We sell handling gear from a catalogue to small stone-cutting shops, where slabs hang from a crane but are still turned by hand.
We want a four-pad vacuum lifter that runs on shop air, hangs from the crane and turns a slab between flat and upright.

1. Working load 1000 kg, flat, upright and at every angle between. Reckon the turning on 30 mm stone.
2. Powered turn through 90° in 5 to 10 s, for saw tables and A-frame racks.
3. Air at 6 to 8 bar, at most 250 L/min. No electricity at the lifter.
4. Grip of at least three times the load, lying flat, at 70 kPa of vacuum. It must also hold wet polished stone upright.
5. If the air fails, the slab stays gripped and does not swing for five minutes. Letting go takes two separate actions.
6. All four pads must land on slabs from 1250 x 800 mm. For large slabs the pad centres spread to at least 1100 x 550 mm. Resetting needs no tools.
7. One operator steers it by a handle with at least 250 mm of adjustment, with the tilt and release controls within reach.
8. At most 1050 mm high, for low roofs; 1400 mm deep with the handle in; 1600 mm wide with the pads drawn in.
9. At most 170 kg, so that a 1250 kg crane can carry it loaded.
10. It hangs from a hook that needs a 60 x 80 mm opening, or from two shackles with 35 mm pins.
11. Water and stone slurry, 5 to 40 °C, 30 lifts a day. Customers change wearing parts themselves.
12. 300 a year, at a works cost under 3,000 euros. Our shop machines, cuts, forms, welds and coats metal. Suppliers offer castings, forgings, mouldings, springs, plating, heat treatment and pneumatics.

# The design

**Four pads that still fit a small slab**

The slab weighs 9.81 kN. With about 140 kg of lifter, the hook sees 11.2 kN. Lying flat, the slab hangs on the vacuum; upright, it hangs on friction.

I make each pad a 510 x 310 mm oval. That is 0.137 m², or 9.6 kN at 70 kPa, and 38.5 kN for four: 3.9 times the load. A round pad of the same area is 418 mm across, or 450 with its lip. Two rows would need 900 mm, and the smallest slab has 800. The oval is 342 mm wide over its lip, so two rows fit.

A rigid frame would be the cheapest carrier, but it cannot serve both the 1250 mm slab and the large one. So one main beam carries two sliding arms, and each arm carries two sliding pads. The arms lock at 625, 453 or 281 mm from the middle, the pads at 310 or 180 mm. Drawn in, the pads cover 1104 x 702 mm; spread, their centres are 1250 x 620 mm apart. Six identical sprung pins with T-knobs do the locking. Each pad's holder has a window in all four sides, so the pad can also go on turned by 90°. With the pads at their outer setting, that cuts the cover along the beam to 904 mm, but across it grows to 1162. A spring in the holder lets the pad settle by 2 mm.

The beam is worst off with the arms out. Each side carries 5.3 kN with its arm and pads, 452 mm outside the pivot, which is 2.4 kN m. At 45° of tilt the bending runs across the corners. A 50 mm square tube with a 10 mm wall then sees about 180 MPa. I choose cold-drawn C45 so that twice the load should leave no set, and I weld nothing to it. The arms are welded, so they are S355, with a 6 mm wall: 2.6 kN at 280 mm from the weld gives 56 MPa.

**Turning a tonne at 6 bar**

The slab's face lies 97 mm from the tilt axis, so the middle of a 30 mm slab lies at 112 mm. Upright, that asks 1,100 N m, and the pads add about 50. An air motor could do it, but it would need a large reducer and a brake, and the cost target speaks against both. Cylinders on a crank are simpler, and a lock valve can hold them.

One 125 mm cylinder gives 1,109 N m on this crank at 6 bar, which is too little. Two 80s give 909. Two 100s have caps of about 110 mm and would fill the 230 mm between the portal's legs. I don't want a wider portal, because at the innermost setting the pad holders pass the legs with only about 25 mm. So I take two 90 mm cylinders with 98 mm caps, made to order. Their area is 12,723 mm², and the crank's lever is 151 mm upright: 1,150 N m at 6 bar and 1,530 at 8. Flat, the lever is only 56 mm, but there the slab asks almost nothing.

The cylinders hang at the portal's front, with their lower ends just between the legs. They are 402 mm between pins when closed and 630 when open, which largely sets the portal's height. Flat, the crank's heel rests on the portal's tie; upright, the stroke's end is the stop.

The beam turns in two acetal bushes with square holes, held between steel flanges. At 8 bar each carries about 10.5 kN, or 1.6 MPa, which is low for acetal at this slow turning; how it wears in slurry is to be tested. At 6 bar and a friction of 0.18 they may cost 140 N m. The crank is clamped to the beam by four M10 screws with 100 kN, so there is no weld on the C45 and no play.

**Steering, holding and letting go**

A deck of two 33 mm tubes reaches forward from the portal and carries the controls. A handle fixed at full reach would make the lifter 1530 mm deep, over the limit. So the handle slides 300 mm on 27 mm tubes inside the deck's tubes. One knob turns a cam, which pushes two sprung bolts into the slides at three settings. A 30 mm square rest bar is latched under the deck's front.

One venturi serves all four pads. Its 160 L/min at 5 bar become 240 at 8, where one of 180 would take 270, over the limit; one for each pad would need about 960. A turn takes another 225, so an air-saving valve on the venturi rests it at 80 kPa and wakes it at 75. The venturi must be bought with a check valve built in, behind which the air-saving valve feels the vacuum; otherwise it would wake the venturi as soon as it stops. A second check valve and a tank of about 3 litres keep the vacuum if the air stops. To let go, the operator pulls a spring-loaded stop pin and then moves a slide valve. Each pad has its own cock. The vacuum gauge reads the pads, not the tank.

The tilt lever feeds both cylinders through a twin lock valve. Flow controls in the cap ports sit between cylinder and lock valve, so they still slow the slab if a tube comes off. To hold it, each cylinder must carry its own lock valve. The rod ends get only 4 bar: 6 bar from a 30 mm slab plus 3.7 from the rod side keeps the cap ends below 10.

Air runs in 10 mm tube, vacuum to the pads in 14 mm hose. The rear hoses have slack loops, so that a pad can come off its arm and go back turned.

**What 300 a year allows**

This volume and the cost target rule out casting tools. Frames are sawn tube, laser-cut plate and turned bosses, welded and powder coated. Arms are zinc plated, because paint would scrape off where the pads slide. The arm sleeves are milled to 50.5 mm after welding, which removes the distortion. Only the seals need moulds. Both hands share one steel core, which has a port hole on each side. The tank is stainless, with spun ends. Cylinders, valves, gauges, knobs and fittings are bought.

For assembly, the bushes and flanges go into the portal first. The crank is held between its feet, the beam is pushed through and the cap is clamped. Cylinders, deck and regulator follow, then arms and pads from the open ends, and last the hoses and the rest bar. For service, a seal comes off with its six cap nuts and nuts. The filter bowl twists off, and a circlip frees each cylinder pin.

**Check against the brief**

1. Load: missed at the bottom of the supply range. 6 bar just holds 1000 kg upright, but raising it the last degrees takes about 7 bar. At 6 bar some 880 kg goes fully up. A 60 mm slab of 1000 kg needs about 7.5 bar, and lowering it can take the cap ends to 10.5 bar, over the cylinders' 10. Flat, each 10 mm off centre asks another 98 N m of the 430 that 6 bar gives there. The portal and the inner arm setting must widen for two 100s: 1,420 N m at 6 bar for 1,300 needed, and 9.2 bar, not 10.5. The cylinders' own friction can use up that margin, so the full lift at 6 bar is to be tested.
2. Turn: 90° met on the frame, missed against the plumb line. Hanging free, the loaded lifter leans up to 8° (the slab alone: 112 in 786 mm), so the slab stops short of vertical, the way a rack leans. Will the buyer accept that? The time is set by throttle, about 7 s, or 8 with two 100s; to be tested.
3. Air: met while the vacuum holds. At 8 bar the venturi takes 240 L/min until it rests, and a turn then takes 26 L of free air in 7 s, or 225 L/min. Under 6.3 s it would pass 250, so the throttle must be set slower than that and secured. The operator turns only once the venturi falls silent. Missed if a slab leaks so much that it wakes during a turn: together they take 465. So a valve must cut the tilt lever's feed while the venturi runs; its circuit is still to be drawn. The 100s' 32 L in 8 s will be 240 L/min, to be measured; their limit is 7.7 s.
4. Grip: met flat, 3.9 times; missed upright for wet polished stone. Upright, a friction of 0.5 would give about twice the load; wet polished stone is to be tested. At 0.2, usual for wet faces, 7.7 kN lets the slab slide: ledges on the arms must carry its lower edge, reach and mass to be worked out. The rack needs bearers higher than the ledges, so that these come out from under the slab.
5. Air failure: missed if a tube between the twin lock valve and a cylinder comes off: the slab then sinks, slowed but not held. The lock valve on each cylinder needs a pilot line from the tilt lever, to be worked out. If only the supply stops, the five minutes are to be tested. Two-action release: met.
6. Slab sizes: met, 1104 x 702 mm covered and 1250 x 620 mm between centres, without tools.
7. Handle: met, 300 mm, with both controls within 500 mm of the bar at full reach.
8. Size: depth and width met, 1230 and 1410 mm. Height met flat, 925 mm, but missed with the chain for a 2 m slab, about 1150, and upright, where the lower pads hang down and make it about 1300 mm. Even an 800 mm slab upright takes 816 + 400: will the buyer count it flat?
9. Mass: budget 140 kg; the pieces add up to nearer 150. With about 2 kg of chain both are under 170, but all that is added before release must fit in the 18 kg left; to be weighed.
10. Hook: met, with a 70 x 96 mm slot and two 40 mm holes.
11. Slurry and duty: to be tested, the bushes and the beam's pin holes first. Wearing parts: met for seals and filter; a bush slides off over the beam's end once that side's arm, stop screws and flange screws are out.
12. Cost: not costed; shop hours and suppliers' prices must be added up before release and held against the 3,000 euros. Shared lock pins, laser-cut plate and stock tube serve it; the made-to-order cylinders work against it.

Two more weak spots remain. There is no low-vacuum alarm, only the gauge, and EN 13155 asks for a warning, so a whistle with its own air reserve must sound below 70 kPa; the reserve and the valve that the vacuum works are to be worked out. And a slab taller than about 1.6 m, gripped at its middle, stands up past the hook only 97 mm behind it. So a 250 mm chain for 2 t comes in the box, with a shackle for the slot and a link that opens 75 x 135 mm for the hook. The operator must fit it for such slabs. It holds the hook 1,036 mm above the tilt axis, enough for a 2 m slab, at the cost of headroom; a taller slab stays flat.

The chain and the changes due before release are not in the model that follows. Next:

1. Before release: larger cylinders, ledges, lock valves, the tilt's feed cut-off, whistle and costing.
2. For the buyer: lean and height.

design.py (build123d, millimetres) builds the pieces and their assembly, and ends with product, the parts list, where each made piece names the folder of its shop programs. Its other words: bodies: what moves as one, the first standing still; joins: how the copies of a body hold; joints: a tree, each at 0 in the pose drawn; stops: copies that meet at the end of a range; loops: pins that close a linkage; followers: pushed along until they touch; springs: their two ends; cables: drawn only; order: each copy with the way it comes from, and how far; show: about six seconds of the product at work; stands: false if it is held, hung or bolted down; mounted: what a wall, door or bench holds; carries: the load of its use; yearly: how many are made in a year; spec: the ratings, loads, sizes and flows of such a product; drives: what moves each axis; tools: tool points with their payload. Part 1 of 4:

FILE: design.py
"""Four-pad air-powered vacuum lifter for stone slabs, 1000 kg, with the pads flat and just set down."""

import math

from build123d import *


# Heights are measured from the tilt axis; the operator stands at -y.
UP, DOWN, RIGHT, LEFT, REAR, FRONT = (0, 0, 1), (0, 0, -1), (1, 0, 0), (-1, 0, 0), (0, 1, 0), (0, -1, 0)
SIDES = (-1, 1)
ON_BASE = (Align.CENTER, Align.CENTER, Align.MIN)
UNDER_TOP = (Align.CENTER, Align.CENTER, Align.MAX)
G14, G38, PIPE_PITCH = 13.16, 16.66, 1.337  # ISO 228 pipe threads G1/4 and G3/8
CLEAR = {3: 3.4, 4: 4.5, 6: 6.6, 10: 11, 12: 13.5}
SINK = {6: 13.44, 12: 24}  # countersunk heads: M6 to ISO 10642, M12 to DIN 7991

# Portal
POST_W, POST_D, POST_WALL, POST_R = 60, 40, 4, 6
SPLAY, HEAD_Z, HOUSING_X = 3, 637, 173
MITRE = (90 - SPLAY) / 2
HEAD_HALF = HOUSING_X - HEAD_Z * math.tan(math.radians(SPLAY))
LEG_L, LEG_FOOT = HEAD_Z / math.cos(math.radians(SPLAY)), 44
TIE_D, TIE_H, TIE_WALL, TIE_R, TIE_Z, VENT_D = 30, 50, 3, 4.5, 110, 4
TIE_HALF = HOUSING_X - TIE_Z * math.tan(math.radians(SPLAY)) - POST_W / 2 / math.cos(math.radians(SPLAY))
EYE_W, EYE_T, EYE_SHOULDER, EYE_SLOPE, EYE_CROWN_R, EYE_SHOULDER_R = 314, 15, 33, 40, 50, 15
HOOK_W, HOOK_H, HOOK_Z, HOOK_ROUND, SHACKLE_D, SHACKLE_X, SHACKLE_Z = 70, 96, 71, 3, 40, 75, 42
LUG_T, LUG_GAP, LUG_R, LUG_RISE, LUG_LAND = 8, 44, 18, 42, 8
HOUSING_D, HOUSING_BORE, HOUSING_L = 100, 85, 80
SPACER_D, SPACER_WALL, SPACER_HOLE = 20, 3.5, 20.2
PLATE_T, LEG_PLATE, LEG_PLATE_Z, COVER_PLATE, PLATE_EDGE = 1, (42, 63), 478, (22, 60), 4.5

# Tilt
TILT = 90
BEAM, BEAM_WALL, BEAM_R, BEAM_L = 50, 10, 7, 1400  # cold-drawn seamless tube, true to 0.2; 180 MPa in mid-tilt at the rated load
BUSH_D, BUSH_L, BUSH_SQUARE, SQUARE_R, BUSH_TAP = 84.4, 81, 50.6, 5.5, 17
FLANGE_T, FLANGE_SQUARE, FLANGE_SCREW = 5, 50.8, 35
BEAM_STOP_X = HOUSING_X - BUSH_L / 2 - FLANGE_T - 5.2  # a screw head under the beam at each inner flange keeps it centred
CYLINDER_X, TOP_PIN_Y, TOP_PIN_Z = 53, -70, 563
ROD_PIN_Y, ROD_PIN_Z = -60, 161  # the lever is 56 with the pads flat and 151 with them upright
CRANK_T, CRANK_HUB, CRANK_HUB_R, CRANK_EYE_R, CRANK_SQUARE = 12, (102, 94), 8, 16, 51
HEEL_Z, CRANK_THROAT = (80, 126), (-50, 135)
CRANK_L = 2 * CYLINDER_X - CRANK_T
CLAMP_W, CLAMP_T, CLAMP_LEG, CLAMP_SLOT, CLAMP_CAP_L, CLAMP_TAP = 90, 16, 14, 50.4, 90, 22
CLAMP_SCREWS = [(s * 30, t * 35) for s in SIDES for t in SIDES]  # four M10 at 45 N m squeeze the beam with 100 kN
PIN_HOLE, PIN_D, PIN_HEAD_D, PIN_HEAD_H, PIN_GROOVE_D, PIN_GROOVE_W, PIN_END = 14, 13.9, 20, 4, 13.4, 1.1, 3  # groove to DIN 471
PIN_WASHER_T, PIN_PLAY, LUG_SLACK = 2.5, 0.4, 1.4  # the slack is for the scatter of two welded and coated lugs
BARREL_D, CAP_W, CAP_H, TIE_ROD_D, TIE_ROD_PITCH = 94, 98, 35, 10, 74
BORE, FRONT_CAP_H = 90, 30  # the largest ISO 3320 bore that these caps hold
STROKE, STROKE_SPARE, ROD_D, ROD_FLATS = 230, 2, 25, (22, 5)  # flat, the crank lies on its stop before the piston meets its cap
FORK_DROP, FORK_PLATE, FORK_SEAM, FORK_IN, FORK_OUT, BARREL_L, PORT_X, PORT_IN = 24, 9, 1.5, 23, 43, 250, -12, 16
BARREL_TOP = -(FORK_DROP + FORK_PLATE + CAP_H)
ROD_THREAD, ROD_PITCH, ROD_NUT, ROD_ADJUST = 20, 1.5, 10, 2  # ISO 15552 rod thread for a 25 rod, on a short rod end
CLEVIS_W, CLEVIS_L, CLEVIS_SLOT, CLEVIS_THROAT, CLEVIS_THREAD = 30, 35, 13, 18, 16
CLEVIS_TAP, CLEVIS_DRILL = CLEVIS_THREAD + ROD_ADJUST + 1.5 * ROD_PITCH, CLEVIS_THREAD + ROD_ADJUST + 3.5 * ROD_PITCH
ROD_END = ROD_ADJUST + ROD_NUT + CLEVIS_THREAD
PIN_SPAN = math.hypot(TOP_PIN_Y - ROD_PIN_Y, TOP_PIN_Z - ROD_PIN_Z)
LEAN = math.degrees(math.atan2(TOP_PIN_Y - ROD_PIN_Y, TOP_PIN_Z - ROD_PIN_Z))
ROD_SHOULDER = CLEVIS_L + ROD_NUT + ROD_ADJUST - PIN_SPAN
TOP_GRIP, ROD_GRIP = LUG_GAP + 2 * LUG_T + LUG_SLACK, CLEVIS_W

# Arms and lock pins
ARM_X, ARM_PITCH, ARM_STEPS, ARM_END, ARM_SLEEVE_L = 625, 172, 3, 385, 60
SLEEVE, SLEEVE_WALL, SLEEVE_R, SLEEVE_BORE, SLEEVE_BORE_R, ARM_WALL = 60, 6, 8, 50.5, 6, 6  # the sleeve's bore is milled after welding
PAD_Y, PAD_PITCH, PAD_STEPS, INDEX_D = 310, 130, 2, 12.5
OVERRUN = 0.5  # a slide's stop lies so far past its last hole that the pin still drops in there
ARM_STOP_X = ARM_X + OVERRUN + ARM_SLEEVE_L / 2 + 5  # a screw head under the beam keeps the arm from sliding off
ARM_TRAVEL = (ARM_STEPS - 1) * ARM_PITCH + OVERRUN
INNER_STOP_X = ARM_X - ARM_TRAVEL - ARM_SLEEVE_L / 2 - 5  # another keeps the pads apart, and their holders clear of the portal as they tilt
CAP_T, CAP_PLUG, CAP_GRIP = 5, 16, 0.8
BOSS_TOP, BOSS_BORE, BOSS_ROOF, BOSS_HOLE = 50, 12, 2.5, 8.3
ARM_BOSS_AF, ARM_BOSS_SPIGOT, ARM_BOSS_FOOT = 22, 17, 4
GLAND_AF, GLAND_HEAD, GLAND_D, GLAND_PITCH, GLAND_L, GLAND_RELIEF = 19, 3, 16, 1, 6.5, (14.6, 1.5)
GLAND_TAP, GLAND_DRILL = GLAND_L + 1.5, GLAND_L + 3.5
LOCK_TIP_Z, LOCK_HEAD_D, LOCK_HEAD_L, LOCK_NECK_D, LOCK_LIFT, LOCK_STEM_D, LOCK_THREAD = 17, 11.8, 13, 9.4, 9.5, 8, 12  # upright, each pad's pin carries 2.6 kN
LOCK_NECK_END = BOSS_TOP - BOSS_ROOF - LOCK_LIFT - LOCK_TIP_Z
LOCK_L = BOSS_TOP - LOCK_TIP_Z + LOCK_THREAD
LOCK_SPRING = dict(wire=0.9, outer=11.6, active_coils=4, free_length=23, fitted_length=BOSS_TOP - BOSS_ROOF - LOCK_TIP_Z - LOCK_HEAD_L)
KNOB_TURNS = (45, 100, 55, -15, 0, 0)

# Pads
PAD_L, PAD_W, PAD_T, PAD_TOP = 510, 310, 8, -78
PAD_UNDER = PAD_TOP - PAD_T
STUD_END, STUD_X, STUD_Y = 232, 110, 131
STUDS = [(s * STUD_END, 0) for s in SIDES] + [(s * STUD_X, t * STUD_Y) for s in SIDES for t in SIDES]
INLET_X, INLET_Y, INLET_D, INLET_H, INLET_SPIGOT, INLET_FOOT = 74, 110, 22, 8, 18, 7.5
INLET_TAP, INLET_DRILL, NIPPLE_D, NIPPLE_BORE, NIPPLE_END = 10.5, 13, 12, 8, 15  # the nipple squeezes the rubber round the port by a fifth
SEAL_H, SEAL_BAND, SEAL_INSET, SEAL_FLARE, LIP_W = 23, 10, 1, 16, 5
AXIS_Z = SEAL_H - PAD_UNDER
CORE_T, CORE_INSET, SEAL_FLOOR, LIP_ROOT, SEAL_PORT, CORE_PORT, STUD_L = 4, 8, 8, 10, 10.4, 18, 25
BUTTON_D, BUTTON_H, BUTTON_PITCH, BUTTON_GRID = 26, 3, 64, (6, 3)
STUD_BOSS_D = 20  # a smaller button covers each stud's head
FOOT_W, FOOT_T, FOOT_R, FOOT_BOLTS, FOOT_GAP = 175, 8, 18, 116, 6
FOOT_TOP = PAD_TOP + FOOT_GAP + FOOT_T
BOLTS = [(s * FOOT_BOLTS / 2, t * FOOT_BOLTS / 2) for s in SIDES for t in SIDES]
BOX_L, BOX_W, BOX_WALL, BOX_R, BOX_TOP, LID_T, LID_ROUND = 120, 75, 5, 10, 32, 8, 4
WINDOW_W, WINDOW_H, WINDOW_R, WINDOW_TOP = 51, 52.2, 5.5, 25.2  # the pad settles 2 mm against its spring
HOLDER_BOSS_D, HOLDER_BOSS_SPIGOT, HOLDER_BOSS_FOOT = 24, 20, 14
SHOE_D, SHOE_T, SHOE_FLAT, SHOE_LEAD, SHOE_STEM, SHOE_GROOVE, SHOE_GROOVE_W, SHOE_RISE, SHOE_END = 44, 8, 20, 3, 11.8, 10, 1.25, 0.5, 1.7
SHOE_HOLE, SHOE_GUIDE_D, SHOE_GUIDE_BORE, SHOE_GUIDE_L, SHOE_GUIDE_WELD = 18, 17.8, 12, 32, 2
SHOE_CLIP = -BEAM / 2 - (FOOT_TOP - FOOT_T) + SHOE_RISE
SHOE_L = SHOE_CLIP + SHOE_GROOVE_W + SHOE_END
PAD_SPRING = dict(wire=2.5, outer=24, active_coils=4, free_length=40, fitted_length=-BEAM / 2 - SHOE_T - FOOT_TOP)
COCK_AXIS, COCK_H, BARB_L, HOSE_D = 12, 34, 20, 14

# Deck
DECK_X, DECK_Z, DECK_END, FRONT_Y = 160, 83, -622, -569
TUBE_D, TUBE_WALL, SLIDE_D, SLIDE_WALL = 33, 2.6, 27, 2.5
DECK_WALL = 2  # leaves the slide tubes 2 of play for bow, seam and weld distortion
TUBE_TOP = DECK_Z + TUBE_D / 2
COPE_LAND = 9  # from the crossing tube's axis to the end of a coped tube
PLUG_D, PLUG_T, PLUG_SPIGOT, PLUG_L = 44, 6, 28.6, 26
DECK_START = -POST_D / 2 - PLUG_T
SHEET_Z, SHEET_T, SHEET_REAR, PANEL_T = 90, 4, -331, 1
PANEL_TOP = SHEET_Z + SHEET_T + PANEL_T
TUBE_FLANK = math.sqrt((TUBE_D / 2) ** 2 - (SHEET_Z - DECK_Z) ** 2)
SHEET_HALF, SHEET_FRONT = DECK_X - TUBE_FLANK, FRONT_Y + TUBE_FLANK
PANEL_INSET, PANEL_SCREWS = 1, [(-134, -532), (112, -532)]
GROMMETS, GROMMET_HOLE = [(-105, -456), (-105, -533), (110, -470)], 17
BRACKET_T = 3
GAUGE_Z, GAUGE_PLATE_W, GAUGE_PLATE_T, GAUGE_HOLE, GAUGE_PCD = 147, 88, 4, 51, 73
TANK_Y, TANK_Z, TANK_D, TANK_WALL, SHELL_L = -272, 229, 108, 2, 300
DISH_H, DISH_SKIRT, DISH_KNUCKLE, DISH_FLAT = 27, 6, 12, 14
TANK_FOOT_X, TANK_FOOT_W, TANK_FOOT_SPAN, TANK_FOOT_T = 125, 25, 44, 2.5
TANK_BOSS_X, TANK_BOSS_D, TANK_BOSS_H, TANK_BOSS_SPIGOT, TANK_BOSS_FOOT = 73, 22, 12, 18, 3
SHELF_TOP, SHELF_IN, SHELF_W, SHELF_BASE = 145, 95, 50, 90
TANK_FOOT_H = TANK_Z - SHELF_TOP - math.sqrt((TANK_D / 2) ** 2 - (TANK_FOOT_SPAN / 2 - TANK_FOOT_T) ** 2)
FASCIA_IN, FASCIA_OUT, GENERATOR_X, GENERATOR_Z, GENERATOR_SCREWS, GENERATOR_HOLE = 85, 156, 121, 111, 52, 16.5
COVER_IN, COVER_OUT, COVER_TOP, COVER_FRONT, COVER_REAR, COVER_TOE, COVER_T, COVER_TOE_R = 132, 194, 130, -572, -442, -608, 2, 24
LEVER_X, LEVER_Y, LEVER_Z, LEVER_HOLE, LEVER_SWING = 173, -533, 116, 16, 12
LEVER_BODY, LEVER_BODY_Y, LEVER_PORTS, LEVER_FEED_Y = (42, 100, 20), -505, (-470, -495), -470
LEVER_SCREWS, COVER_PLATE_AT = [(167, -461)], (146, -514)
SLIDER_X, SLIDER_Y, SLIDER_Z, SLIDER_L, SLIDER_HEX, SLIDER_AF, SLIDER_TRAVEL = -187, -499, 127, 90, 21, 19, 10
VALVE_POST_T, VALVE_POST_W, VALVE_POST_FOOT, VALVE_POST_SLOT, VALVE_POST_GAP = 8, 36, 78, 19.6, 72
GUARD_W, GUARD_L, GUARD_H, GUARD_T, GUARD_TOP, GUARD_WINDOW, GUARD_WINDOW_Y, GUARD_ARCH = 45, 94, 47, 1.5, 152, (25, 50), -4, 22
GUARD_SCREWS, GUARD_SCREW_Z = (-25, 25), 121
VALVE_SHELF_Z, VALVE_SHELF_W, VALVE_SHELF_H, VALVE_SHELF_T = 101, 38, 27, 4
STOP_X, STOP_Y, STOP_TIP, STOP_PIN_D, STOP_HOLE, STOP_COLLAR, STOP_THREAD, STOP_SCREWS, STOP_TAP = -192, -517, 17, 6, 6.5, 4, 8, 24, 9
STOP_BASE = (20, 34, STOP_COLLAR + LOCK_SPRING["fitted_length"] + BOSS_ROOF)
STOP_PIN_L = STOP_TIP + STOP_BASE[2] + 1 + STOP_THREAD
THROTTLE_AT, THROTTLE_HOLE = (52, -385), 12.5
LOCK_VALVE_AT, VENTURI_AT, FILTER_AT = (0, -352), (103, -355), (-105, -375)
LOCK_VALVE_EARS, VENTURI_EARS, FILTER_EARS, EAR_T = [(-20, -20), (20, -20)], [(-15, -17), (15, -17)], [(-26, 0), (26, 0)], 4.5
MANIFOLD, MANIFOLD_Y, GALLERY_Y, GALLERY_DROP, GALLERY_D, GALLERY_L = (130, 42, 30), -432, -6, 12, 11.8, 118
MANIFOLD_PORTS, MANIFOLD_SCREWS, MANIFOLD_GRIP, PORT_DRILL, PORT_TAP = (-45, -15, 15, 45), [(-30, 13), (30, 13)], 18, 11.6, 11
MANIFOLD_PAD = (100, MANIFOLD[1], 8)
MANIFOLD_Z = SHEET_Z - MANIFOLD_PAD[2]
TAB_ROOT, TAB_TIP, TAB_L, TAB_T = 26, 14, 15, 4

# Handle and its lock
BAR_Y, BAR_L, TEE_L, TEE_WALL, GRIP_X, GRIP_L = -687, 566, 44, 2.8, 185, 102
SOCKET_END = DECK_END - BAR_Y - OVERRUN
SLIDE_END, SLIDE_L, HANDLE_TRAVEL, HANDLE_STEPS, HANDLE_SCREWS = -669, 600, 300, 3, (-636, -658)
HANDLE_HOLE, HANDLE_STOP_Y, HANDLE_SLOT_W, STOP_BOSS_D, STOP_BOSS_H, STOP_BOSS_SPIGOT, STOP_BOSS_FOOT = 9.5, -400, 7, 13, 5, 10, 2
SLIDE_PLUG_D, SLIDE_PLUG_L = 21.7, 44
TRAY_X, TRAY_W, TRAY_L, TRAY_H, TRAY_LIP, TRAY_END, TRAY_T, TRAY_TILT, TRAY_SEAT = -80, 70, 112, 42, 11, 26, 2, 18, 52
CAM_Y, CAM_L, CAM_W, CAM_R, CAM_T, CAM_HOLE = -490, 44, 28, 10, 8, 14
SHAFT_D, SHAFT_HOLE, SHAFT_COLLAR, SHAFT_GROOVE, SHAFT_GROOVE_W, SHAFT_STUB, SHAFT_FLAT = 19.9, 20.2, 26, 19, 1.3, 10, 4  # groove to DIN 471
THRUST_T, SHAFT_SHOULDER, SHAFT_TOP, SHAFT_WELD = 0.5, 99, 112, 2.5  # the cam is welded from below, in the spigot's chamfer
BOLT_D, BOLT_TIP, BOLT_HOLE, BOLT_CLIP, BOLT_GROOVE, BOLT_GROOVE_W = 7.8, 153, 8.5, 58, 6, 0.75
BOLT_POINT_D, BOLT_POINT_L = 4, 3  # the point finds a hole that is 2.7 off
GUIDE_X, GUIDE_W, GUIDE_H, GUIDE_T = (42, 85), 20, 15, 4
BOLT_SPRING = dict(wire=0.9, outer=11, active_coils=8, free_length=40, fitted_length=GUIDE_X[1] - GUIDE_T / 2 - BOLT_CLIP - BOLT_GROOVE_W)

REST, REST_WALL, REST_R, REST_L = 30, 4, 6, 384
SADDLE_X, SADDLE_L, SADDLE_T = 117, 40, 2
REST_Z = DECK_Z - TUBE_D / 2 - SADDLE_T - REST / 2
LATCH_SCREWS = 18

# Air service unit
REGULATOR_X, REGULATOR_Y, REGULATOR_Z, REGULATOR_W, REGULATOR_SCREWS, REGULATOR_SCREW_Z = 152, -48, 373, 40, 36, 418
AIR_D, COIL_R = 10, 27
ELBOW_H, ELBOW_OUT, FITTING_THREAD = 16, 24, 10
BANJO_H, BANJO_OUT = 11, 28
TUBE_STANDOFF = CAP_W / 2 + BANJO_H  # the cylinders' tubes run so far in front of their axes


def put(x, y, z, axis=UP, across=None):
    """A place measured from the middle of the tilt axis: the piece's z lies along axis, its x along across."""
    return Plane((x, y, z + AXIS_Z), x_dir=across or (REAR if abs(axis[0]) == 1 else RIGHT), z_dir=axis).location


def turned(*profile, mode=Mode.ADD):
    """Revolves the corners (radius, z) about Z."""
    with BuildSketch(Plane.XZ) as half:
        Polygon(*profile, align=None)
    revolve(half.sketch, Axis.Z, mode=mode)


def rod(d, start, way, length, mode=Mode.ADD):
    """A round from start along way."""
    with Locations(Plane(start, z_dir=way)):
        Cylinder(d / 2, length, align=ON_BASE, mode=mode)


def bore(d, start, way, depth):
    rod(d, start, way, depth, Mode.SUBTRACT)


def drilled(d, start, way, depth):
    """A blind hole that ends in the drill's point."""
    bore(d, start, way, depth)
    with Locations(Plane(Vector(start) + Vector(way) * depth, z_dir=way)):
        Cone(d / 2, 0, d / 2 * math.tan(math.radians(20)), align=ON_BASE, mode=Mode.SUBTRACT)


def hexagon(af, z, height, mode=Mode.ADD):
    with BuildSketch(Plane.XY.offset(z)) as section:
        RegularPolygon(af / 2, 6, major_radius=False)
    extrude(section.sketch, height, mode=mode)


def box_section(w, h, wall, r, plane=Plane.XY):
    with BuildSketch(plane) as section:
        RectangleRounded(w, h, r)
        if r > wall:
            RectangleRounded(w - 2 * wall, h - 2 * wall, r - wall, mode=Mode.SUBTRACT)
        else:
            Rectangle(w - 2 * wall, h - 2 * wall, mode=Mode.SUBTRACT)
    return section.sketch


def ring_section(d, wall, plane=Plane.XY):
    with BuildSketch(plane) as section:
        Circle(d / 2)
        Circle(d / 2 - wall, mode=Mode.SUBTRACT)
    return section.sketch


def flange(root, out, fold, width, height, t):
    """A square bend of inner radius t and its leg. root lies on the sheet's outer face where the bend starts; height is outside."""
    with BuildSketch(Plane(root, x_dir=out, z_dir=Vector(out).cross(Vector(fold)))) as section:
        with Locations((0, 2 * t)):
            Circle(2 * t)
            Circle(t, mode=Mode.SUBTRACT)
        Rectangle(2 * t, 2 * t, align=Align.MIN, mode=Mode.INTERSECT)
        with Locations((t, 2 * t)):
            Rectangle(t, height - 2 * t, align=Align.MIN)
    extrude(section.sketch, width / 2, both=True)


def touch(centre, r, corner, hand):
    """Where a line from the corner touches a circle."""
    x, y = corner[0] - centre[0], corner[1] - centre[1]
    turn = math.atan2(y, x) + hand * math.acos(r / math.hypot(x, y))
    return centre[0] + r * math.cos(turn), centre[1] + r * math.sin(turn)


def coil_spring(spring):
    with BuildPart() as part:
        extrude(ring_section(spring["outer"], spring["wire"]), spring["fitted_length"])
    return part.part


# ---------------------------------------------------------------- portal


def eye_outline():
    apex = EYE_SHOULDER + EYE_W / 2 * math.tan(math.radians(EYE_SLOPE))
    with BuildSketch() as outline:
        Polygon((-EYE_W / 2, 0), (EYE_W / 2, 0), (EYE_W / 2, EYE_SHOULDER), (0, apex), (-EYE_W / 2, EYE_SHOULDER), align=None)
        fillet(outline.vertices().group_by(Axis.Y)[1], EYE_SHOULDER_R)
        fillet(outline.vertices().sort_by(Axis.Y)[-1], EYE_CROWN_R)
        with Locations((0, HOOK_Z)):
            SlotOverall(HOOK_H, HOOK_W, rotation=90, mode=Mode.SUBTRACT)
        with Locations(*[(s * SHACKLE_X, SHACKLE_Z) for s in SIDES]):
            Circle(SHACKLE_D / 2, mode=Mode.SUBTRACT)
    return outline.sketch


def make_eye_plate():
    with BuildPart() as part:
        extrude(eye_outline(), EYE_T)
        fillet([rim for face in part.faces().filter_by(Axis.Z) for rim in face.inner_wires().sort_by(SortBy.LENGTH)[-1].edges()], HOOK_ROUND)
    return part.part


def mitred_bar(section, half, angle):
    """A bar along X whose ends are cut at angle, longer at the top if the angle is positive."""
    extrude(section, half + POST_W, both=True)
    for s in SIDES:
        split(bisect_by=Plane((s * half, 0, 0), z_dir=(s * math.cos(math.radians(angle)), 0, -math.sin(math.radians(angle)))), keep=Keep.BOTTOM)


def make_portal_head():
    with BuildPart() as part:
        mitred_bar(box_section(POST_D, POST_W, POST_WALL, POST_R, Plane.YZ), HEAD_HALF, MITRE)
    return part.part


def make_portal_tie():
    with BuildPart() as part:
        mitred_bar(box_section(TIE_D, TIE_H, TIE_WALL, TIE_R, Plane.YZ), TIE_HALF, -SPLAY)
        bore(VENT_D, (0, 0, 0), DOWN, TIE_H)
    return part.part


def on_leg(side, x, z):
    """A point of the portal's front, x from its middle, as (across, along) on the leaning leg."""
    lean = math.radians(SPLAY)
    return side * ((x - HOUSING_X) * math.cos(lean) + z * math.sin(lean)), z * math.cos(lean) - (x - HOUSING_X) * math.sin(lean)


def leg_taps(side):
    """(thread, across, along): the regulator's screws on the right leg, the data plate's on the left."""
    if side > 0:
        return [(4, *on_leg(side, REGULATOR_X + s * REGULATOR_SCREWS / 2, REGULATOR_SCREW_Z)) for s in SIDES]
    return [(3, 0, LEG_PLATE_Z + s * (LEG_PLATE[1] / 2 - PLATE_EDGE)) for s in SIDES]


def portal_leg(side):
    with BuildPart() as part:
        extrude(box_section(POST_W, POST_D, POST_WALL, POST_R, Plane.XY.offset(LEG_FOOT)), LEG_L)
        split(bisect_by=Plane((0, 0, LEG_L), z_dir=(-side * math.sin(math.radians(MITRE)), 0, math.cos(math.radians(MITRE)))), keep=Keep.BOTTOM)
        Cylinder(HOUSING_D / 2, 2 * POST_W, rotation=(0, 90 + side * SPLAY, 0), mode=Mode.SUBTRACT)
        across, along = on_leg(side, DECK_X, DECK_Z)
        bore(SPACER_HOLE, (across, -POST_D / 2, along), REAR, POST_D)
        for d, across, along in leg_taps(side):
            bore(d, (across, 0, along), FRONT, POST_D)
    return part.part


def make_left_leg():
    return portal_leg(-1)


def make_right_leg():
    return portal_leg(1)


def make_leg_spacer():
    with BuildPart() as part:
        extrude(ring_section(SPACER_D, SPACER_WALL), POST_D)
    return part.part


def make_cylinder_lug():
    """Round the pin; it hooks under the front edge of the portal's head."""
    face, under = -POST_D / 2 - TOP_PIN_Y, HEAD_Z - POST_W / 2 - TOP_PIN_Z
    top, heel = (face - LUG_LAND, under + LUG_RISE), (face + POST_D / 2, under - LUG_LAND)
    above, below = touch((0, 0), LUG_R, top, 1), touch((0, 0), LUG_R, heel, -1)
    with BuildPart() as part:
        with BuildSketch():
            with BuildLine():
                Polyline(below, heel, (heel[0], under), (face, under), (face, top[1]), top, above)
                RadiusArc(above, below, -LUG_R)
            make_face()
            Circle(PIN_HOLE / 2, mode=Mode.SUBTRACT)
        extrude(amount=LUG_T)
    return part.part


def make_pivot_housing():
    with BuildPart() as part:
        extrude(ring_section(HOUSING_D, (HOUSING_D - HOUSING_BORE) / 2), HOUSING_L / 2, both=True)
        chamfer(part.edges().filter_by(GeomType.CIRCLE), 1)
    return part.part


def data_plate(size):
    with BuildPart() as part:
        with BuildSketch():
            RectangleRounded(*size, 2)
            with GridLocations(0, size[1] - 2 * PLATE_EDGE, 1, 2):
                Circle(CLEAR[3] / 2, mode=Mode.SUBTRACT)
        extrude(amount=PLATE_T)
    return part.part


def make_data_plate():
    return data_plate(LEG_PLATE)


def make_lever_plate():
    return data_plate(COVER_PLATE)


# ---------------------------------------------------------------- tilt


def make_pivot_bush():
    with BuildPart() as part:
        Cylinder(BUSH_D / 2, BUSH_L)
        chamfer(part.edges().filter_by(GeomType.CIRCLE), 1)
        with BuildSketch():
            RectangleRounded(BUSH_SQUARE, BUSH_SQUARE, SQUARE_R)
        extrude(amount=BUSH_L, both=True, mode=Mode.SUBTRACT)
        for end in SIDES:
            for s in SIDES:
                bore(6, (0, s * FLANGE_SCREW, end * BUSH_L / 2), (0, 0, -end), BUSH_TAP)
                drilled(5, (0, s * FLANGE_SCREW, end * BUSH_L / 2), (0, 0, -end), BUSH_TAP + 4)
    return part.part


def make_pivot_flange():
    with BuildPart() as part:
        with BuildSketch():
            Circle(HOUSING_D / 2)
            RectangleRounded(FLANGE_SQUARE, FLANGE_SQUARE, SQUARE_R, mode=Mode.SUBTRACT)
        extrude(amount=FLANGE_T)
        with Locations(*[(0, s * FLANGE_SCREW, FLANGE_T) for s in SIDES]):
            CounterSinkHole(CLEAR[6] / 2, SINK[6] / 2, counter_sink_angle=90)
    return part.part


BEAM_HOLES = [s * (ARM_X - k * ARM_PITCH) for s in SIDES for k in range(ARM_STEPS)]
BEAM_TAPS = (-ARM_STOP_X, -BEAM_STOP_X, BEAM_STOP_X, ARM_STOP_X, -INNER_STOP_X, INNER_STOP_X)  # in the underside, which no tilt puts in tension


def make_main_beam():
    with BuildPart() as part:
        extrude(box_section(BEAM, BEAM, BEAM_WALL, BEAM_R, Plane.YZ), BEAM_L / 2, both=True)
        for x in BEAM_HOLES:
            bore(INDEX_D, (x, 0, 0), UP, BEAM)
        for x in BEAM_TAPS:
            bore(6, (x, 0, 0), DOWN, BEAM)
    return part.part


def make_crank_sleeve():
    """The split sleeve's upper half, welded between the crank plates; the cap's screws draw it on the beam."""
    foot = BEAM / 2 - CLAMP_LEG
    with BuildPart() as part:
        with Locations((0, 0, foot)):
            Box(CRANK_L, CLAMP_W, CLAMP_LEG + CLAMP_T, align=ON_BASE)
            Box(CRANK_L, CLAMP_SLOT, CLAMP_LEG, align=ON_BASE, mode=Mode.SUBTRACT)
        for x, y in CLAMP_SCREWS:
            bore(8.5, (x, y, foot), UP, CLAMP_LEG + CLAMP_T)
            bore(10, (x, y, foot), UP, CLAMP_TAP)
    return part.part


def make_crank_cap():
    with BuildPart() as part:
        with BuildSketch():
            RectangleRounded(CLAMP_CAP_L, CLAMP_W, CRANK_HUB_R)
        extrude(amount=CLAMP_T)
        with Locations(*CLAMP_SCREWS):
            Hole(CLEAR[10] / 2)
    return part.part


def make_crank_plate():
    """Its heel lies on the portal's tie with the pads flat, and its throat clears the clevis with them upright."""
    eye, side, top = (ROD_PIN_Y, ROD_PIN_Z), CRANK_HUB[0] / 2, CRANK_HUB[1] / 2
    heel = [(-TIE_D / 2, z) for z in HEEL_Z]
    belly, back = touch(eye, CRANK_EYE_R, (-side, -top), -1), touch(eye, CRANK_EYE_R, CRANK_THROAT, 1)
    corners = [(-side, -top), (side, -top), (side, top), *heel, CRANK_THROAT]
    with BuildPart() as part:
        with BuildSketch() as outline:
            with BuildLine():
                Polyline(belly, *corners, back)
                ThreePointArc(back, (ROD_PIN_Y, ROD_PIN_Z + CRANK_EYE_R), belly)
            make_face()
            fillet([v for v in outline.vertices() if any(math.dist((v.X, v.Y), corner) < 0.01 for corner in corners)], CRANK_HUB_R)
            RectangleRounded(CRANK_SQUARE, CRANK_SQUARE, SQUARE_R, mode=Mode.SUBTRACT)
            with Locations(eye):
                Circle(PIN_HOLE / 2, mode=Mode.SUBTRACT)
        extrude(amount=CRANK_T)
    return part.part


def pin_groove(grip):
    return grip + PIN_WASHER_T + PIN_PLAY


def cylinder_pin(grip):
    """The head bears on z = 0; the shank points to +z."""
    end = pin_groove(grip) + PIN_GROOVE_W + PIN_END
    with BuildPart() as part:
        Cylinder(PIN_HEAD_D / 2, PIN_HEAD_H, align=UNDER_TOP)
        Cylinder(PIN_D / 2, end, align=ON_BASE)
        rims = part.edges().filter_by(GeomType.CIRCLE).sort_by(Axis.Z)
        chamfer([rims[0], rims[-1]], 1)
        extrude(ring_section(PIN_HEAD_D, (PIN_HEAD_D - PIN_GROOVE_D) / 2, Plane.XY.offset(pin_groove(grip))), PIN_GROOVE_W, mode=Mode.SUBTRACT)
    return part.part


def make_top_pin():
    return cylinder_pin(TOP_GRIP)


def make_rod_pin():
    return cylinder_pin(ROD_GRIP)


# The bought tie-rod cylinder, drawn from its top pin with the rod toward -z.
def end_cap(top, height):
    with BuildSketch(Plane.XY.offset(top)) as section:
        RectangleRounded(CAP_W, CAP_W, 6)
    extrude(section.sketch, -height)


def cap_port(z, chamber):
    bore(G38, (PORT_X, -CAP_W / 2, z), REAR, 12)
    bore(8, (PORT_X, -CAP_W / 2, z), REAR, 24)
    bore(8, (PORT_X, -CAP_W / 2 + 20, z), chamber, CAP_H)
    bore(9, (14, -CAP_W / 2, z), REAR, 2)
    rod(5, (14, -CAP_W / 2 + 0.5, z), REAR, 2)


def make_cylinder_rear_cap():
    with BuildPart() as part:
        end_cap(BARREL_TOP + CAP_H, CAP_H)
        chamfer(part.edges().group_by(Axis.Z)[-1], FORK_SEAM)
        with BuildSketch(Plane.XY.offset(-FORK_DROP)):
            RectangleRounded(CAP_W, CAP_W, 8)
        extrude(amount=-FORK_PLATE)
        fillet(part.edges().group_by(Axis.Z)[-1], 3)
        for s in SIDES:
            with BuildSketch(Plane.YZ.offset(s * FORK_IN / 2)):
                Circle(21)
                Polygon((-21, 0), (-26, -FORK_DROP), (26, -FORK_DROP), (21, 0), align=None)
                Circle(PIN_HOLE / 2, mode=Mode.SUBTRACT)
            extrude(amount=s * (FORK_OUT - FORK_IN) / 2)
        with Locations((0, 0, -FORK_DROP)), GridLocations(TIE_ROD_PITCH, TIE_ROD_PITCH, 2, 2):
            Hole(7, 4)
        cap_port(BARREL_TOP + PORT_IN, DOWN)
    return part.part


def make_cylinder_front_cap():
    top = BARREL_TOP - BARREL_L
    with BuildPart() as part:
        end_cap(top, FRONT_CAP_H)
        bore(ROD_D + 0.1, (0, 0, top), DOWN, FRONT_CAP_H)
        cap_port(top - PORT_IN, UP)
    return part.part


def make_cylinder_barrel():
    with BuildPart() as part:
        extrude(ring_section(BARREL_D, (BARREL_D - BORE) / 2, Plane.XY.offset(BARREL_TOP)), -BARREL_L)
    return part.part


def make_tie_rod():
    with BuildPart() as part:
        rod(TIE_ROD_D, (0, 0, BARREL_TOP), DOWN, BARREL_L)
    return part.part


def make_piston_rod():
    top, (across, length) = BARREL_TOP - STROKE_SPARE, ROD_FLATS
    with BuildPart() as part:
        rod(BORE - 0.1, (0, 0, top), DOWN, BARREL_L - STROKE)
        rod(ROD_D, (0, 0, top), DOWN, top - ROD_SHOULDER)
        with Locations(*[(0, s * (across + ROD_D) / 2, ROD_SHOULDER) for s in SIDES]):
            Box(ROD_D, ROD_D, length, align=ON_BASE, mode=Mode.SUBTRACT)
        rod(ROD_THREAD, (0, 0, ROD_SHOULDER), DOWN, ROD_END)
    return part.part


def make_rod_clevis():
    with BuildPart() as part:
        with BuildSketch(Plane.YZ):
            Circle(CLEVIS_W / 2)
            Rectangle(CLEVIS_W, CLEVIS_L, align=(Align.CENTER, Align.MIN))
            Circle(PIN_HOLE / 2, mode=Mode.SUBTRACT)
        extrude(amount=CLEVIS_W / 2, both=True)
        Box(CLEVIS_SLOT, 2 * CLEVIS_W, 2 * CLEVIS_THROAT, mode=Mode.SUBTRACT)
        drilled(ROD_THREAD - ROD_PITCH, (0, 0, CLEVIS_L), DOWN, CLEVIS_DRILL)
        bore(ROD_THREAD, (0, 0, CLEVIS_L), DOWN, CLEVIS_TAP)
    return part.part


# ---------------------------------------------------------------- arms and pads

ARM_HOLES = [PAD_Y - k * PAD_PITCH for k in range(PAD_STEPS)]
PAD_STOP_Y = ARM_HOLES[-1] - OVERRUN - BOX_W / 2 - 5  # a screw head under the arm keeps the pad's cock off the beam


def make_arm_sleeve():
    with BuildPart() as part:
        extrude(box_section(SLEEVE, SLEEVE, SLEEVE_WALL, SLEEVE_R, Plane.YZ), ARM_SLEEVE_L / 2, both=True)
        with BuildSketch(Plane.YZ):
            RectangleRounded(SLEEVE_BORE, SLEEVE_BORE, SLEEVE_BORE_R)
        extrude(amount=ARM_SLEEVE_L / 2, both=True, mode=Mode.SUBTRACT)
        bore(ARM_BOSS_SPIGOT, (0, 0, 0), UP, SLEEVE)
    return part.part


def make_arm_tube():
    """Along X, measured from the beam's middle."""
    with BuildPart() as part:
        extrude(box_section(BEAM, BEAM, ARM_WALL, BEAM_R, Plane.YZ.offset(SLEEVE / 2)), ARM_END - SLEEVE / 2)
        for x in ARM_HOLES:
            bore(INDEX_D, (x, 0, 0), UP, BEAM)
        bore(6, (PAD_STOP_Y, 0, 0), DOWN, BEAM)
    return part.part


def lock_pin_seat(spigot, foot, height):
    """The spigot under a lock boss, the bore that guides the pin, and the thread for the gland."""
    turned((0, 0), (0, -foot), (spigot / 2 - 0.6, -foot), (spigot / 2 - 0.1, 0.5 - foot), (spigot / 2 - 0.1, 0))
    Hole(BOSS_BORE / 2)
    bore(GLAND_D - GLAND_PITCH, (0, 0, height), DOWN, GLAND_DRILL)
    bore(GLAND_D, (0, 0, height), DOWN, GLAND_TAP)


ARM_BOSS_H, HOLDER_BOSS_H = BOSS_TOP - GLAND_HEAD - SLEEVE / 2, BOSS_TOP - GLAND_HEAD - BOX_TOP - LID_T


def make_arm_boss():
    with BuildPart() as part:
        hexagon(ARM_BOSS_AF, 0, ARM_BOSS_H)
        turned((0, 0), (14, 0), (14, ARM_BOSS_H - 3.5), (10.5, ARM_BOSS_H), (0, ARM_BOSS_H), mode=Mode.INTERSECT)
        lock_pin_seat(ARM_BOSS_SPIGOT, ARM_BOSS_FOOT, ARM_BOSS_H)
    return part.part


def make_holder_boss():
    with BuildPart() as part:
        Cylinder(HOLDER_BOSS_D / 2, HOLDER_BOSS_H, align=ON_BASE)
        chamfer(part.edges().sort_by(Axis.Z)[-1], 1)
        lock_pin_seat(HOLDER_BOSS_SPIGOT, HOLDER_BOSS_FOOT, HOLDER_BOSS_H)
    return part.part


def make_lock_gland():
    """Holds spring and pin, and is screwed into the boss with them; its head bears at z = 0."""
    relief, width = GLAND_RELIEF
    with BuildPart() as part:
        hexagon(GLAND_AF, 0, GLAND_HEAD)
        turned((0, 0), (11.5, 0), (11.5, GLAND_HEAD - 2), (GLAND_AF / 2, GLAND_HEAD), (0, GLAND_HEAD), mode=Mode.INTERSECT)
        Cylinder(GLAND_D / 2, GLAND_L, align=UNDER_TOP)
        chamfer(part.edges().sort_by(Axis.Z)[0], 0.7)
        extrude(ring_section(GLAND_D, (GLAND_D - relief) / 2), -width, mode=Mode.SUBTRACT)
        bore(BOSS_BORE, (0, 0, -GLAND_L), UP, GLAND_L + GLAND_HEAD - BOSS_ROOF)
        Hole(BOSS_HOLE / 2)
    return part.part


def make_lock_pin():
    with BuildPart() as part:
        for d, length in ((LOCK_HEAD_D, LOCK_HEAD_L), (LOCK_NECK_D, LOCK_NECK_END), (LOCK_STEM_D, LOCK_L)):
            Cylinder(d / 2, length, align=ON_BASE)
        rims = part.edges().filter_by(GeomType.CIRCLE).sort_by(Axis.Z)
        chamfer([rims[0], rims[-1]], 0.7)
    return part.part


def make_lock_spring():
    return coil_spring(LOCK_SPRING)


def make_holder_box():
    """Stands on the foot. With a window in each side, the pad goes on the arm either way round."""
    height, window = BOX_TOP - FOOT_TOP, WINDOW_TOP - WINDOW_H / 2 - FOOT_TOP
    with BuildPart() as part:
        extrude(box_section(BOX_L, BOX_W, BOX_WALL, BOX_R), height)
        for plane in (Plane.XZ, Plane.YZ):
            with BuildSketch(plane), Locations((0, window)):
                RectangleRounded(WINDOW_W, WINDOW_H, WINDOW_R)
            extrude(amount=BOX_L, both=True, mode=Mode.SUBTRACT)
    return part.part


def make_holder_lid():
    with BuildPart() as part:
        with BuildSketch():
            RectangleRounded(BOX_L, BOX_W, BOX_R)
        extrude(amount=LID_T)
        fillet(part.edges().group_by(Axis.Z)[-1], LID_ROUND)
        Hole(HOLDER_BOSS_SPIGOT / 2)
    return part.part


def make_holder_foot():
    with BuildPart() as part:
        with BuildSketch():
            RectangleRounded(FOOT_W, FOOT_W, FOOT_R)
            Circle(SHOE_HOLE / 2, mode=Mode.SUBTRACT)
            with Locations(*BOLTS):
                Circle(CLEAR[12] / 2, mode=Mode.SUBTRACT)
        extrude(amount=FOOT_T)
    return part.part


def make_shoe_guide():
    """Stands in the foot, inside the spring; it is welded from below in its chamfer, and dressed flush."""
    with BuildPart() as part:
        Cylinder(SHOE_GUIDE_D / 2, SHOE_GUIDE_L, align=ON_BASE)
        chamfer(part.edges().filter_by(GeomType.CIRCLE).sort_by(Axis.Z)[0], SHOE_GUIDE_WELD)
        chamfer(part.edges().filter_by(GeomType.CIRCLE).sort_by(Axis.Z)[-1], 1)
        Hole(SHOE_GUIDE_BORE / 2)
    return part.part


def make_spring_shoe():
    """Its top, at z = 0, bears on the arm's underside."""
    with BuildPart() as part:
        turned((0, 0), (SHOE_FLAT / 2, 0), (SHOE_D / 2, -SHOE_LEAD), (SHOE_D / 2, -SHOE_T), (0, -SHOE_T))
        Cylinder(SHOE_STEM / 2, SHOE_L, align=UNDER_TOP)
        chamfer(part.edges().sort_by(Axis.Z)[0], 0.5)
        extrude(ring_section(SHOE_HOLE, (SHOE_HOLE - SHOE_GROOVE) / 2, Plane.XY.offset(-SHOE_CLIP)), -SHOE_GROOVE_W, mode=Mode.SUBTRACT)
    return part.part


def make_pad_spring():
    return coil_spring(PAD_SPRING)


def oval(grow, z=0):
    """The pad's outline, grown by so much a side."""
    with BuildSketch(Plane.XY.offset(z)) as outline:
        SlotOverall(PAD_L + 2 * grow, PAD_W + 2 * grow)
    return outline.sketch


def backing_plate(hand):
    with BuildPart() as part:
        extrude(oval(0), PAD_T)
        with Locations(*STUDS):
            Hole(CLEAR[6] / 2)
        with Locations((INLET_X, hand * INLET_Y)):
            Hole(INLET_SPIGOT / 2)
        with Locations(*[Plane((x, y, 0), z_dir=DOWN) for x, y in BOLTS]):
            CounterSinkHole(CLEAR[12] / 2, SINK[12] / 2, counter_sink_angle=90)
    return part.part


def make_front_backing_plate():
    return backing_plate(-1)


def make_rear_backing_plate():
    return backing_plate(1)


def tapped_boss(d, height, spigot, foot, size):
    """A welded boss with a thread through it; its shoulder is at z = 0."""
    with BuildPart() as part:
        Cylinder(d / 2, height, align=ON_BASE)
        Cylinder(spigot / 2 - 0.1, foot, align=UNDER_TOP)
        rims = part.edges().filter_by(GeomType.CIRCLE).sort_by(Axis.Z)
        chamfer([rims[0], rims[-1]], 0.5)
        Hole(size / 2)
    return part.part


def make_inlet_boss():
    """G1/4 above for the cock; below, a nipple that reaches through the backing plate into the seal."""
    with BuildPart() as part:
        Cylinder(INLET_D / 2, INLET_H, align=ON_BASE)
        Cylinder(INLET_SPIGOT / 2 - 0.1, INLET_FOOT, align=UNDER_TOP)
        Cylinder(NIPPLE_D / 2, NIPPLE_END, align=UNDER_TOP)
        rims = part.edges().filter_by(GeomType.CIRCLE).sort_by(Axis.Z)
        chamfer([rims[0], rims[-1]], 1)
        Hole(NIPPLE_BORE / 2)
        bore(11.8, (0, 0, INLET_H), DOWN, INLET_DRILL)
        bore(G14, (0, 0, INLET_H), DOWN, INLET_TAP)
    return part.part


def make_seal_core():
    """The studs are hexagon bolts, screwed through it from below and tightened before the rubber goes on."""
    with BuildPart() as part:
        extrude(oval(-CORE_INSET), CORE_T)
        with Locations(*STUDS):
            Hole(6 / 2)
        with Locations(*[(INLET_X, hand * INLET_Y) for hand in SIDES]):  # it serves both hands; rubber fills the spare hole
            Hole(CORE_PORT / 2)
    return part.part


def seal_outside():
    """Band and flared lip; z = 0 lies against the backing plate."""
    with BuildPart() as part:
        extrude(oval(-SEAL_INSET), -SEAL_BAND)
        loft([oval(-SEAL_INSET, -SEAL_BAND), oval(SEAL_FLARE, 2 - SEAL_H), oval(SEAL_FLARE, -SEAL_H)], ruled=True)
    return part.part


def seal_skin(hand):
    """The seal with its hollow, buttons and port, before its core is taken out."""
    with BuildPart() as part:
        add(seal_outside())
        loft([oval(-SEAL_INSET - LIP_ROOT, -SEAL_FLOOR), oval(SEAL_FLARE - LIP_W, -SEAL_H)], ruled=True, mode=Mode.SUBTRACT)
        with Locations((0, 0, -SEAL_FLOOR)), GridLocations(BUTTON_PITCH, BUTTON_PITCH, *BUTTON_GRID):
            Cone(BUTTON_D / 2 - 1, BUTTON_D / 2, BUTTON_H, align=UNDER_TOP)
        with Locations((0, 0, -SEAL_FLOOR)), Locations(*STUDS):
            Cone(STUD_BOSS_D / 2 - 1, STUD_BOSS_D / 2, BUTTON_H, align=UNDER_TOP)
        with Locations((INLET_X, hand * INLET_Y)):
            Hole(SEAL_PORT / 2)
    return part.part


def seal_insert():
    """The core with its studs, as it lies in the seal."""
    with BuildPart() as part:
        with Locations((0, 0, -CORE_T)):
            add(make_seal_core())
            with Locations(*STUDS):
                add(make_hex_bolt(6, STUD_L), rotation=(180, 0, 0))
    return part.part


def pad_seal(hand):
    """It buries the studs' heads; the core's back stays bare, so that the studs clamp steel on steel."""
    with BuildPart() as part:
        add(seal_skin(hand))
        add(seal_insert(), mode=Mode.SUBTRACT)
    return part.part


def make_front_pad_seal():
    return pad_seal(-1)


def make_rear_pad_seal():
    return pad_seal(1)


# ---------------------------------------------------------------- deck


def make_deck_tube():
    """Along X from the portal toward the operator."""
    with BuildPart() as part:
        extrude(ring_section(TUBE_D, DECK_WALL, Plane.YZ), DECK_START - DECK_END)
        bore(BOLT_HOLE, (DECK_START - CAM_Y, -TUBE_D, 0), REAR, 2 * TUBE_D)
        bore(STOP_BOSS_SPIGOT, (DECK_START - HANDLE_STOP_Y, 0, 0), DOWN, TUBE_D)
    return part.part


def make_stop_boss():
    return tapped_boss(STOP_BOSS_D, STOP_BOSS_H, STOP_BOSS_SPIGOT, STOP_BOSS_FOOT, 6)


def make_deck_plug():
    with BuildPart() as part:
        Cylinder(PLUG_D / 2, PLUG_T, align=ON_BASE)
        Cylinder(PLUG_SPIGOT / 2, PLUG_L, align=ON_BASE)
        rims = part.edges().filter_by(GeomType.CIRCLE).sort_by(Axis.Z)
        chamfer([rims[0], rims[-1]], 1)
        Hole(12 / 2)
    return part.part


def make_front_tube():
    with BuildPart() as part:
        extrude(ring_section(TUBE_D, TUBE_WALL, Plane.YZ), DECK_X - COPE_LAND, both=True)
        for s in SIDES:
            bore(TUBE_D, (s * DECK_X, -TUBE_D, 0), REAR, 2 * TUBE_D)
        bore(VENT_D, (DECK_X / 4, 0, 0), DOWN, TUBE_D)
    return part.part


def under_deck(at, ears):
    return [(at[0] + x, at[1] + y) for x, y in ears]


VALVE_SCREWS = under_deck(LOCK_VALVE_AT, LOCK_VALVE_EARS) + under_deck(VENTURI_AT, VENTURI_EARS) + under_deck(FILTER_AT, FILTER_EARS)
MANIFOLD_TAPS = under_deck((0, MANIFOLD_Y), MANIFOLD_SCREWS)


def deck_outline(inset):
    with BuildSketch() as outline:
        with Locations((0, (SHEET_FRONT + SHEET_REAR) / 2)):
            RectangleRounded(2 * (SHEET_HALF - inset), SHEET_REAR - SHEET_FRONT - 2 * inset, 2)
        for places, d in (([(0, CAM_Y)], SHAFT_HOLE), ([THROTTLE_AT], THROTTLE_HOLE), (GROMMETS, GROMMET_HOLE)):
            with Locations(*places):
                Circle(d / 2, mode=Mode.SUBTRACT)
    return outline.sketch


def make_deck_sheet():
    with BuildPart() as part:
        extrude(deck_outline(0), SHEET_T)
        with Locations(*PANEL_SCREWS):
            Hole(4 / 2)
        with Locations(*VALVE_SCREWS):
            Hole(3 / 2)
    return part.part


def make_manifold_pad():
    with BuildPart() as part:
        with BuildSketch():
            RectangleRounded(*MANIFOLD_PAD[:2], 4)
        extrude(amount=MANIFOLD_PAD[2])
        with Locations(*MANIFOLD_SCREWS):
            Hole(6 / 2)
    return part.part


def make_panel_face():
    with BuildPart() as part:
        extrude(deck_outline(PANEL_INSET), PANEL_T)
        with Locations((COVER_IN - PANEL_INSET, COVER_REAR + PANEL_INSET)):
            Box(SHEET_HALF, -SHEET_FRONT, PANEL_T, align=(Align.MIN, Align.MAX, Align.MIN), mode=Mode.SUBTRACT)
        with Locations(*PANEL_SCREWS):
            Hole(CLEAR[4] / 2)
    return part.part


GAUGE_SCREWS = [(GAUGE_PCD / 2 * math.sin(k * math.tau / 3), GAUGE_PCD / 2 * math.cos(k * math.tau / 3)) for k in range(3)]


def make_gauge_plate():
    with BuildPart() as part:
        with BuildSketch():
            Circle(GAUGE_PLATE_W / 2)
            Rectangle(GAUGE_PLATE_W, GAUGE_Z - SHEET_Z, align=(Align.CENTER, Align.MAX))
            Circle(GAUGE_HOLE / 2, mode=Mode.SUBTRACT)
        extrude(amount=GAUGE_PLATE_T)
        with Locations(*GAUGE_SCREWS):
            Hole(4 / 2)
    return part.part


BRACKET_H, BRACKET_REACH = SHELF_TOP - TUBE_TOP, DECK_X + BRACKET_T / 2 - SHELF_IN
BRACKET_HOLE = DECK_X + BRACKET_T / 2 - TANK_FOOT_X

def make_tank_bracket():
    """The upright lies in XY, its foot on the X axis; the shelf folds toward +z."""
    straight = BRACKET_H - 2 * BRACKET_T
    with BuildPart() as part:
        with BuildSketch():
            Polygon((-SHELF_BASE / 2, 0), (SHELF_BASE / 2, 0), (SHELF_W / 2, straight), (-SHELF_W / 2, straight), align=None)
        extrude(amount=BRACKET_T)
        flange((0, straight, 0), REAR, UP, SHELF_W, BRACKET_REACH, BRACKET_T)
        bore(CLEAR[6], (0, BRACKET_H, BRACKET_HOLE), FRONT, BRACKET_T)
    return part.part


FASCIA_RETURN = TANK_Y - SHELF_W / 2 - SHEET_REAR


def fascia_face(top):
    """The generator valve's plate as the operator sees it, notched over the deck tube."""
    with BuildSketch() as outline:
        Polygon((FASCIA_IN, SHEET_Z), (FASCIA_OUT, SHEET_Z), (FASCIA_OUT, top), (FASCIA_IN, top), align=None)
        with Locations((DECK_X, DECK_Z)):
            Circle(TUBE_D / 2, mode=Mode.SUBTRACT)
        with Locations((GENERATOR_X, GENERATOR_Z)):
            Circle(GENERATOR_HOLE / 2, mode=Mode.SUBTRACT)
            with GridLocations(GENERATOR_SCREWS, 0, 2, 1):
                Circle(CLEAR[4] / 2, mode=Mode.SUBTRACT)
    return outline.sketch


def make_generator_fascia():
    straight = SHELF_TOP - 2 * BRACKET_T
    with BuildPart() as part:
        extrude(fascia_face(straight), BRACKET_T, dir=UP)
        flange(((FASCIA_IN + FASCIA_OUT) / 2, straight, BRACKET_T), REAR, DOWN, FASCIA_OUT - FASCIA_IN, FASCIA_RETURN, BRACKET_T)
    return part.part


COVER_H = COVER_TOP - TUBE_TOP
LEVER_PLATE_SCREWS = [(COVER_PLATE_AT[0], COVER_PLATE_AT[1] + s * (COVER_PLATE[1] / 2 - PLATE_EDGE)) for s in SIDES]


def make_lever_cover():
    """A bridge over the lever valve with a rounded toe; its top face lies at z = 0."""
    x, width, t = (COVER_IN + COVER_OUT) / 2, COVER_OUT - COVER_IN, COVER_T
    with BuildPart() as part:
        with Locations((x, (COVER_FRONT + COVER_REAR) / 2, 0)):
            Box(width, COVER_REAR - COVER_FRONT - 4 * t, t, align=UNDER_TOP)
        flange((x, COVER_REAR - 2 * t, 0), REAR, DOWN, width, COVER_H, t)
        flange((x, COVER_FRONT + 2 * t, 0), FRONT, DOWN, width, COVER_H - 2 * t, t)
        flange((x, COVER_FRONT + t, 2 * t - COVER_H), DOWN, FRONT, width, COVER_FRONT + t - COVER_TOE, t)
        fillet(part.edges().filter_by(Axis.Z).group_by(Axis.Y)[0], COVER_TOE_R)
        bore(LEVER_HOLE, (LEVER_X, LEVER_Y, 0), DOWN, t)
        for d, places in ((CLEAR[4], LEVER_SCREWS), (CLEAR[3], LEVER_PLATE_SCREWS)):
            for px, py in places:
                bore(d, (px, py, 0), DOWN, t)
    return part.part


def make_valve_post():
    """Its fork takes one hexagon of the slide valve, which a set screw clamps; its foot lies against the left deck tube."""
    with BuildPart() as part:
        with BuildSketch() as outline:
            with Locations((0, VALVE_POST_FOOT - SLIDER_Z)):
                Rectangle(VALVE_POST_W, GUARD_TOP - GUARD_T - VALVE_POST_FOOT, align=(Align.CENTER, Align.MIN))
            fillet(outline.vertices().group_by(Axis.Y)[-1], 4)
            with Locations((-DECK_X - SLIDER_X, DECK_Z - SLIDER_Z)):
                Circle(TUBE_D / 2, mode=Mode.SUBTRACT)
            RegularPolygon(VALVE_POST_SLOT / 2, 6, major_radius=False, rotation=90, mode=Mode.SUBTRACT)
            Rectangle(VALVE_POST_SLOT, GUARD_H, align=(Align.CENTER, Align.MIN), mode=Mode.SUBTRACT)
        extrude(amount=VALVE_POST_T)
        bore(4, (0, 0, VALVE_POST_T / 2), LEFT, VALVE_POST_W)
    return part.part


UPSTAND_X = GUARD_W / 2 - GUARD_T
STOP_HOLES = [(STOP_X - SLIDER_X, STOP_Y - SLIDER_Y + s * STOP_SCREWS / 2) for s in SIDES]


def make_valve_shelf():
    """Lies between the posts, under the valve's middle; the guard is screwed to its upstand."""
    t = VALVE_SHELF_T
    root = UPSTAND_X - 2 * t
    with BuildPart() as part:
        with BuildSketch():
            with Locations((root, 0)):
                Rectangle(VALVE_SHELF_W - 2 * t, VALVE_POST_GAP, align=(Align.MAX, Align.CENTER))
            with Locations((STOP_X - SLIDER_X, STOP_Y - SLIDER_Y)):
                Circle(STOP_HOLE / 2, mode=Mode.SUBTRACT)
            with Locations(*STOP_HOLES):
                Circle(CLEAR[4] / 2, mode=Mode.SUBTRACT)
        extrude(amount=t)
        flange((root, 0, 0), RIGHT, UP, VALVE_POST_GAP, VALVE_SHELF_H, t)
        for y in GUARD_SCREWS:
            bore(4, (UPSTAND_X, y, GUARD_SCREW_Z - VALVE_SHELF_Z), LEFT, t)
    return part.part


GUARD_ARCH_DROP = GUARD_TOP - SLIDER_Z


def make_valve_guard():
    """Open toward the outside, with a window for the thumb; its top face lies at z = 0."""
    t = GUARD_T
    with BuildPart() as part:
        with BuildSketch():
            with Locations((-t, 0)):
                Rectangle(GUARD_W - 2 * t, GUARD_L - 4 * t)
            with Locations((-t, GUARD_WINDOW_Y)):
                RectangleRounded(*GUARD_WINDOW, 2, mode=Mode.SUBTRACT)
        extrude(amount=-t)
        for s in SIDES:
            flange((-t, s * (GUARD_L / 2 - 2 * t), 0), (0, s, 0), DOWN, GUARD_W - 2 * t, GUARD_H, t)
        flange((GUARD_W / 2 - 2 * t, 0, 0), RIGHT, DOWN, GUARD_L - 4 * t, GUARD_H, t)
        with BuildSketch(Plane.XZ), Locations((0, -GUARD_ARCH_DROP - GUARD_H / 2)):
            SlotCenterToCenter(GUARD_H, GUARD_ARCH, rotation=90)
        extrude(amount=GUARD_L, both=True, mode=Mode.SUBTRACT)
        for y in GUARD_SCREWS:
            bore(CLEAR[4], (GUARD_W / 2, y, GUARD_SCREW_Z - GUARD_TOP), LEFT, t)
    return part.part


def make_stop_base():
    with BuildPart() as part:
        Box(*STOP_BASE, align=UNDER_TOP)
        bore(BOSS_BORE, (0, 0, 0), DOWN, STOP_BASE[2] - BOSS_ROOF)
        Hole(STOP_HOLE / 2)
        for s in SIDES:
            bore(4, (0, s * STOP_SCREWS / 2, 0), DOWN, STOP_TAP)
            drilled(3.3, (0, s * STOP_SCREWS / 2, 0), DOWN, STOP_TAP + 3)
    return part.part


STOP_NECK_END = STOP_BASE[2] - BOSS_ROOF - LOCK_LIFT
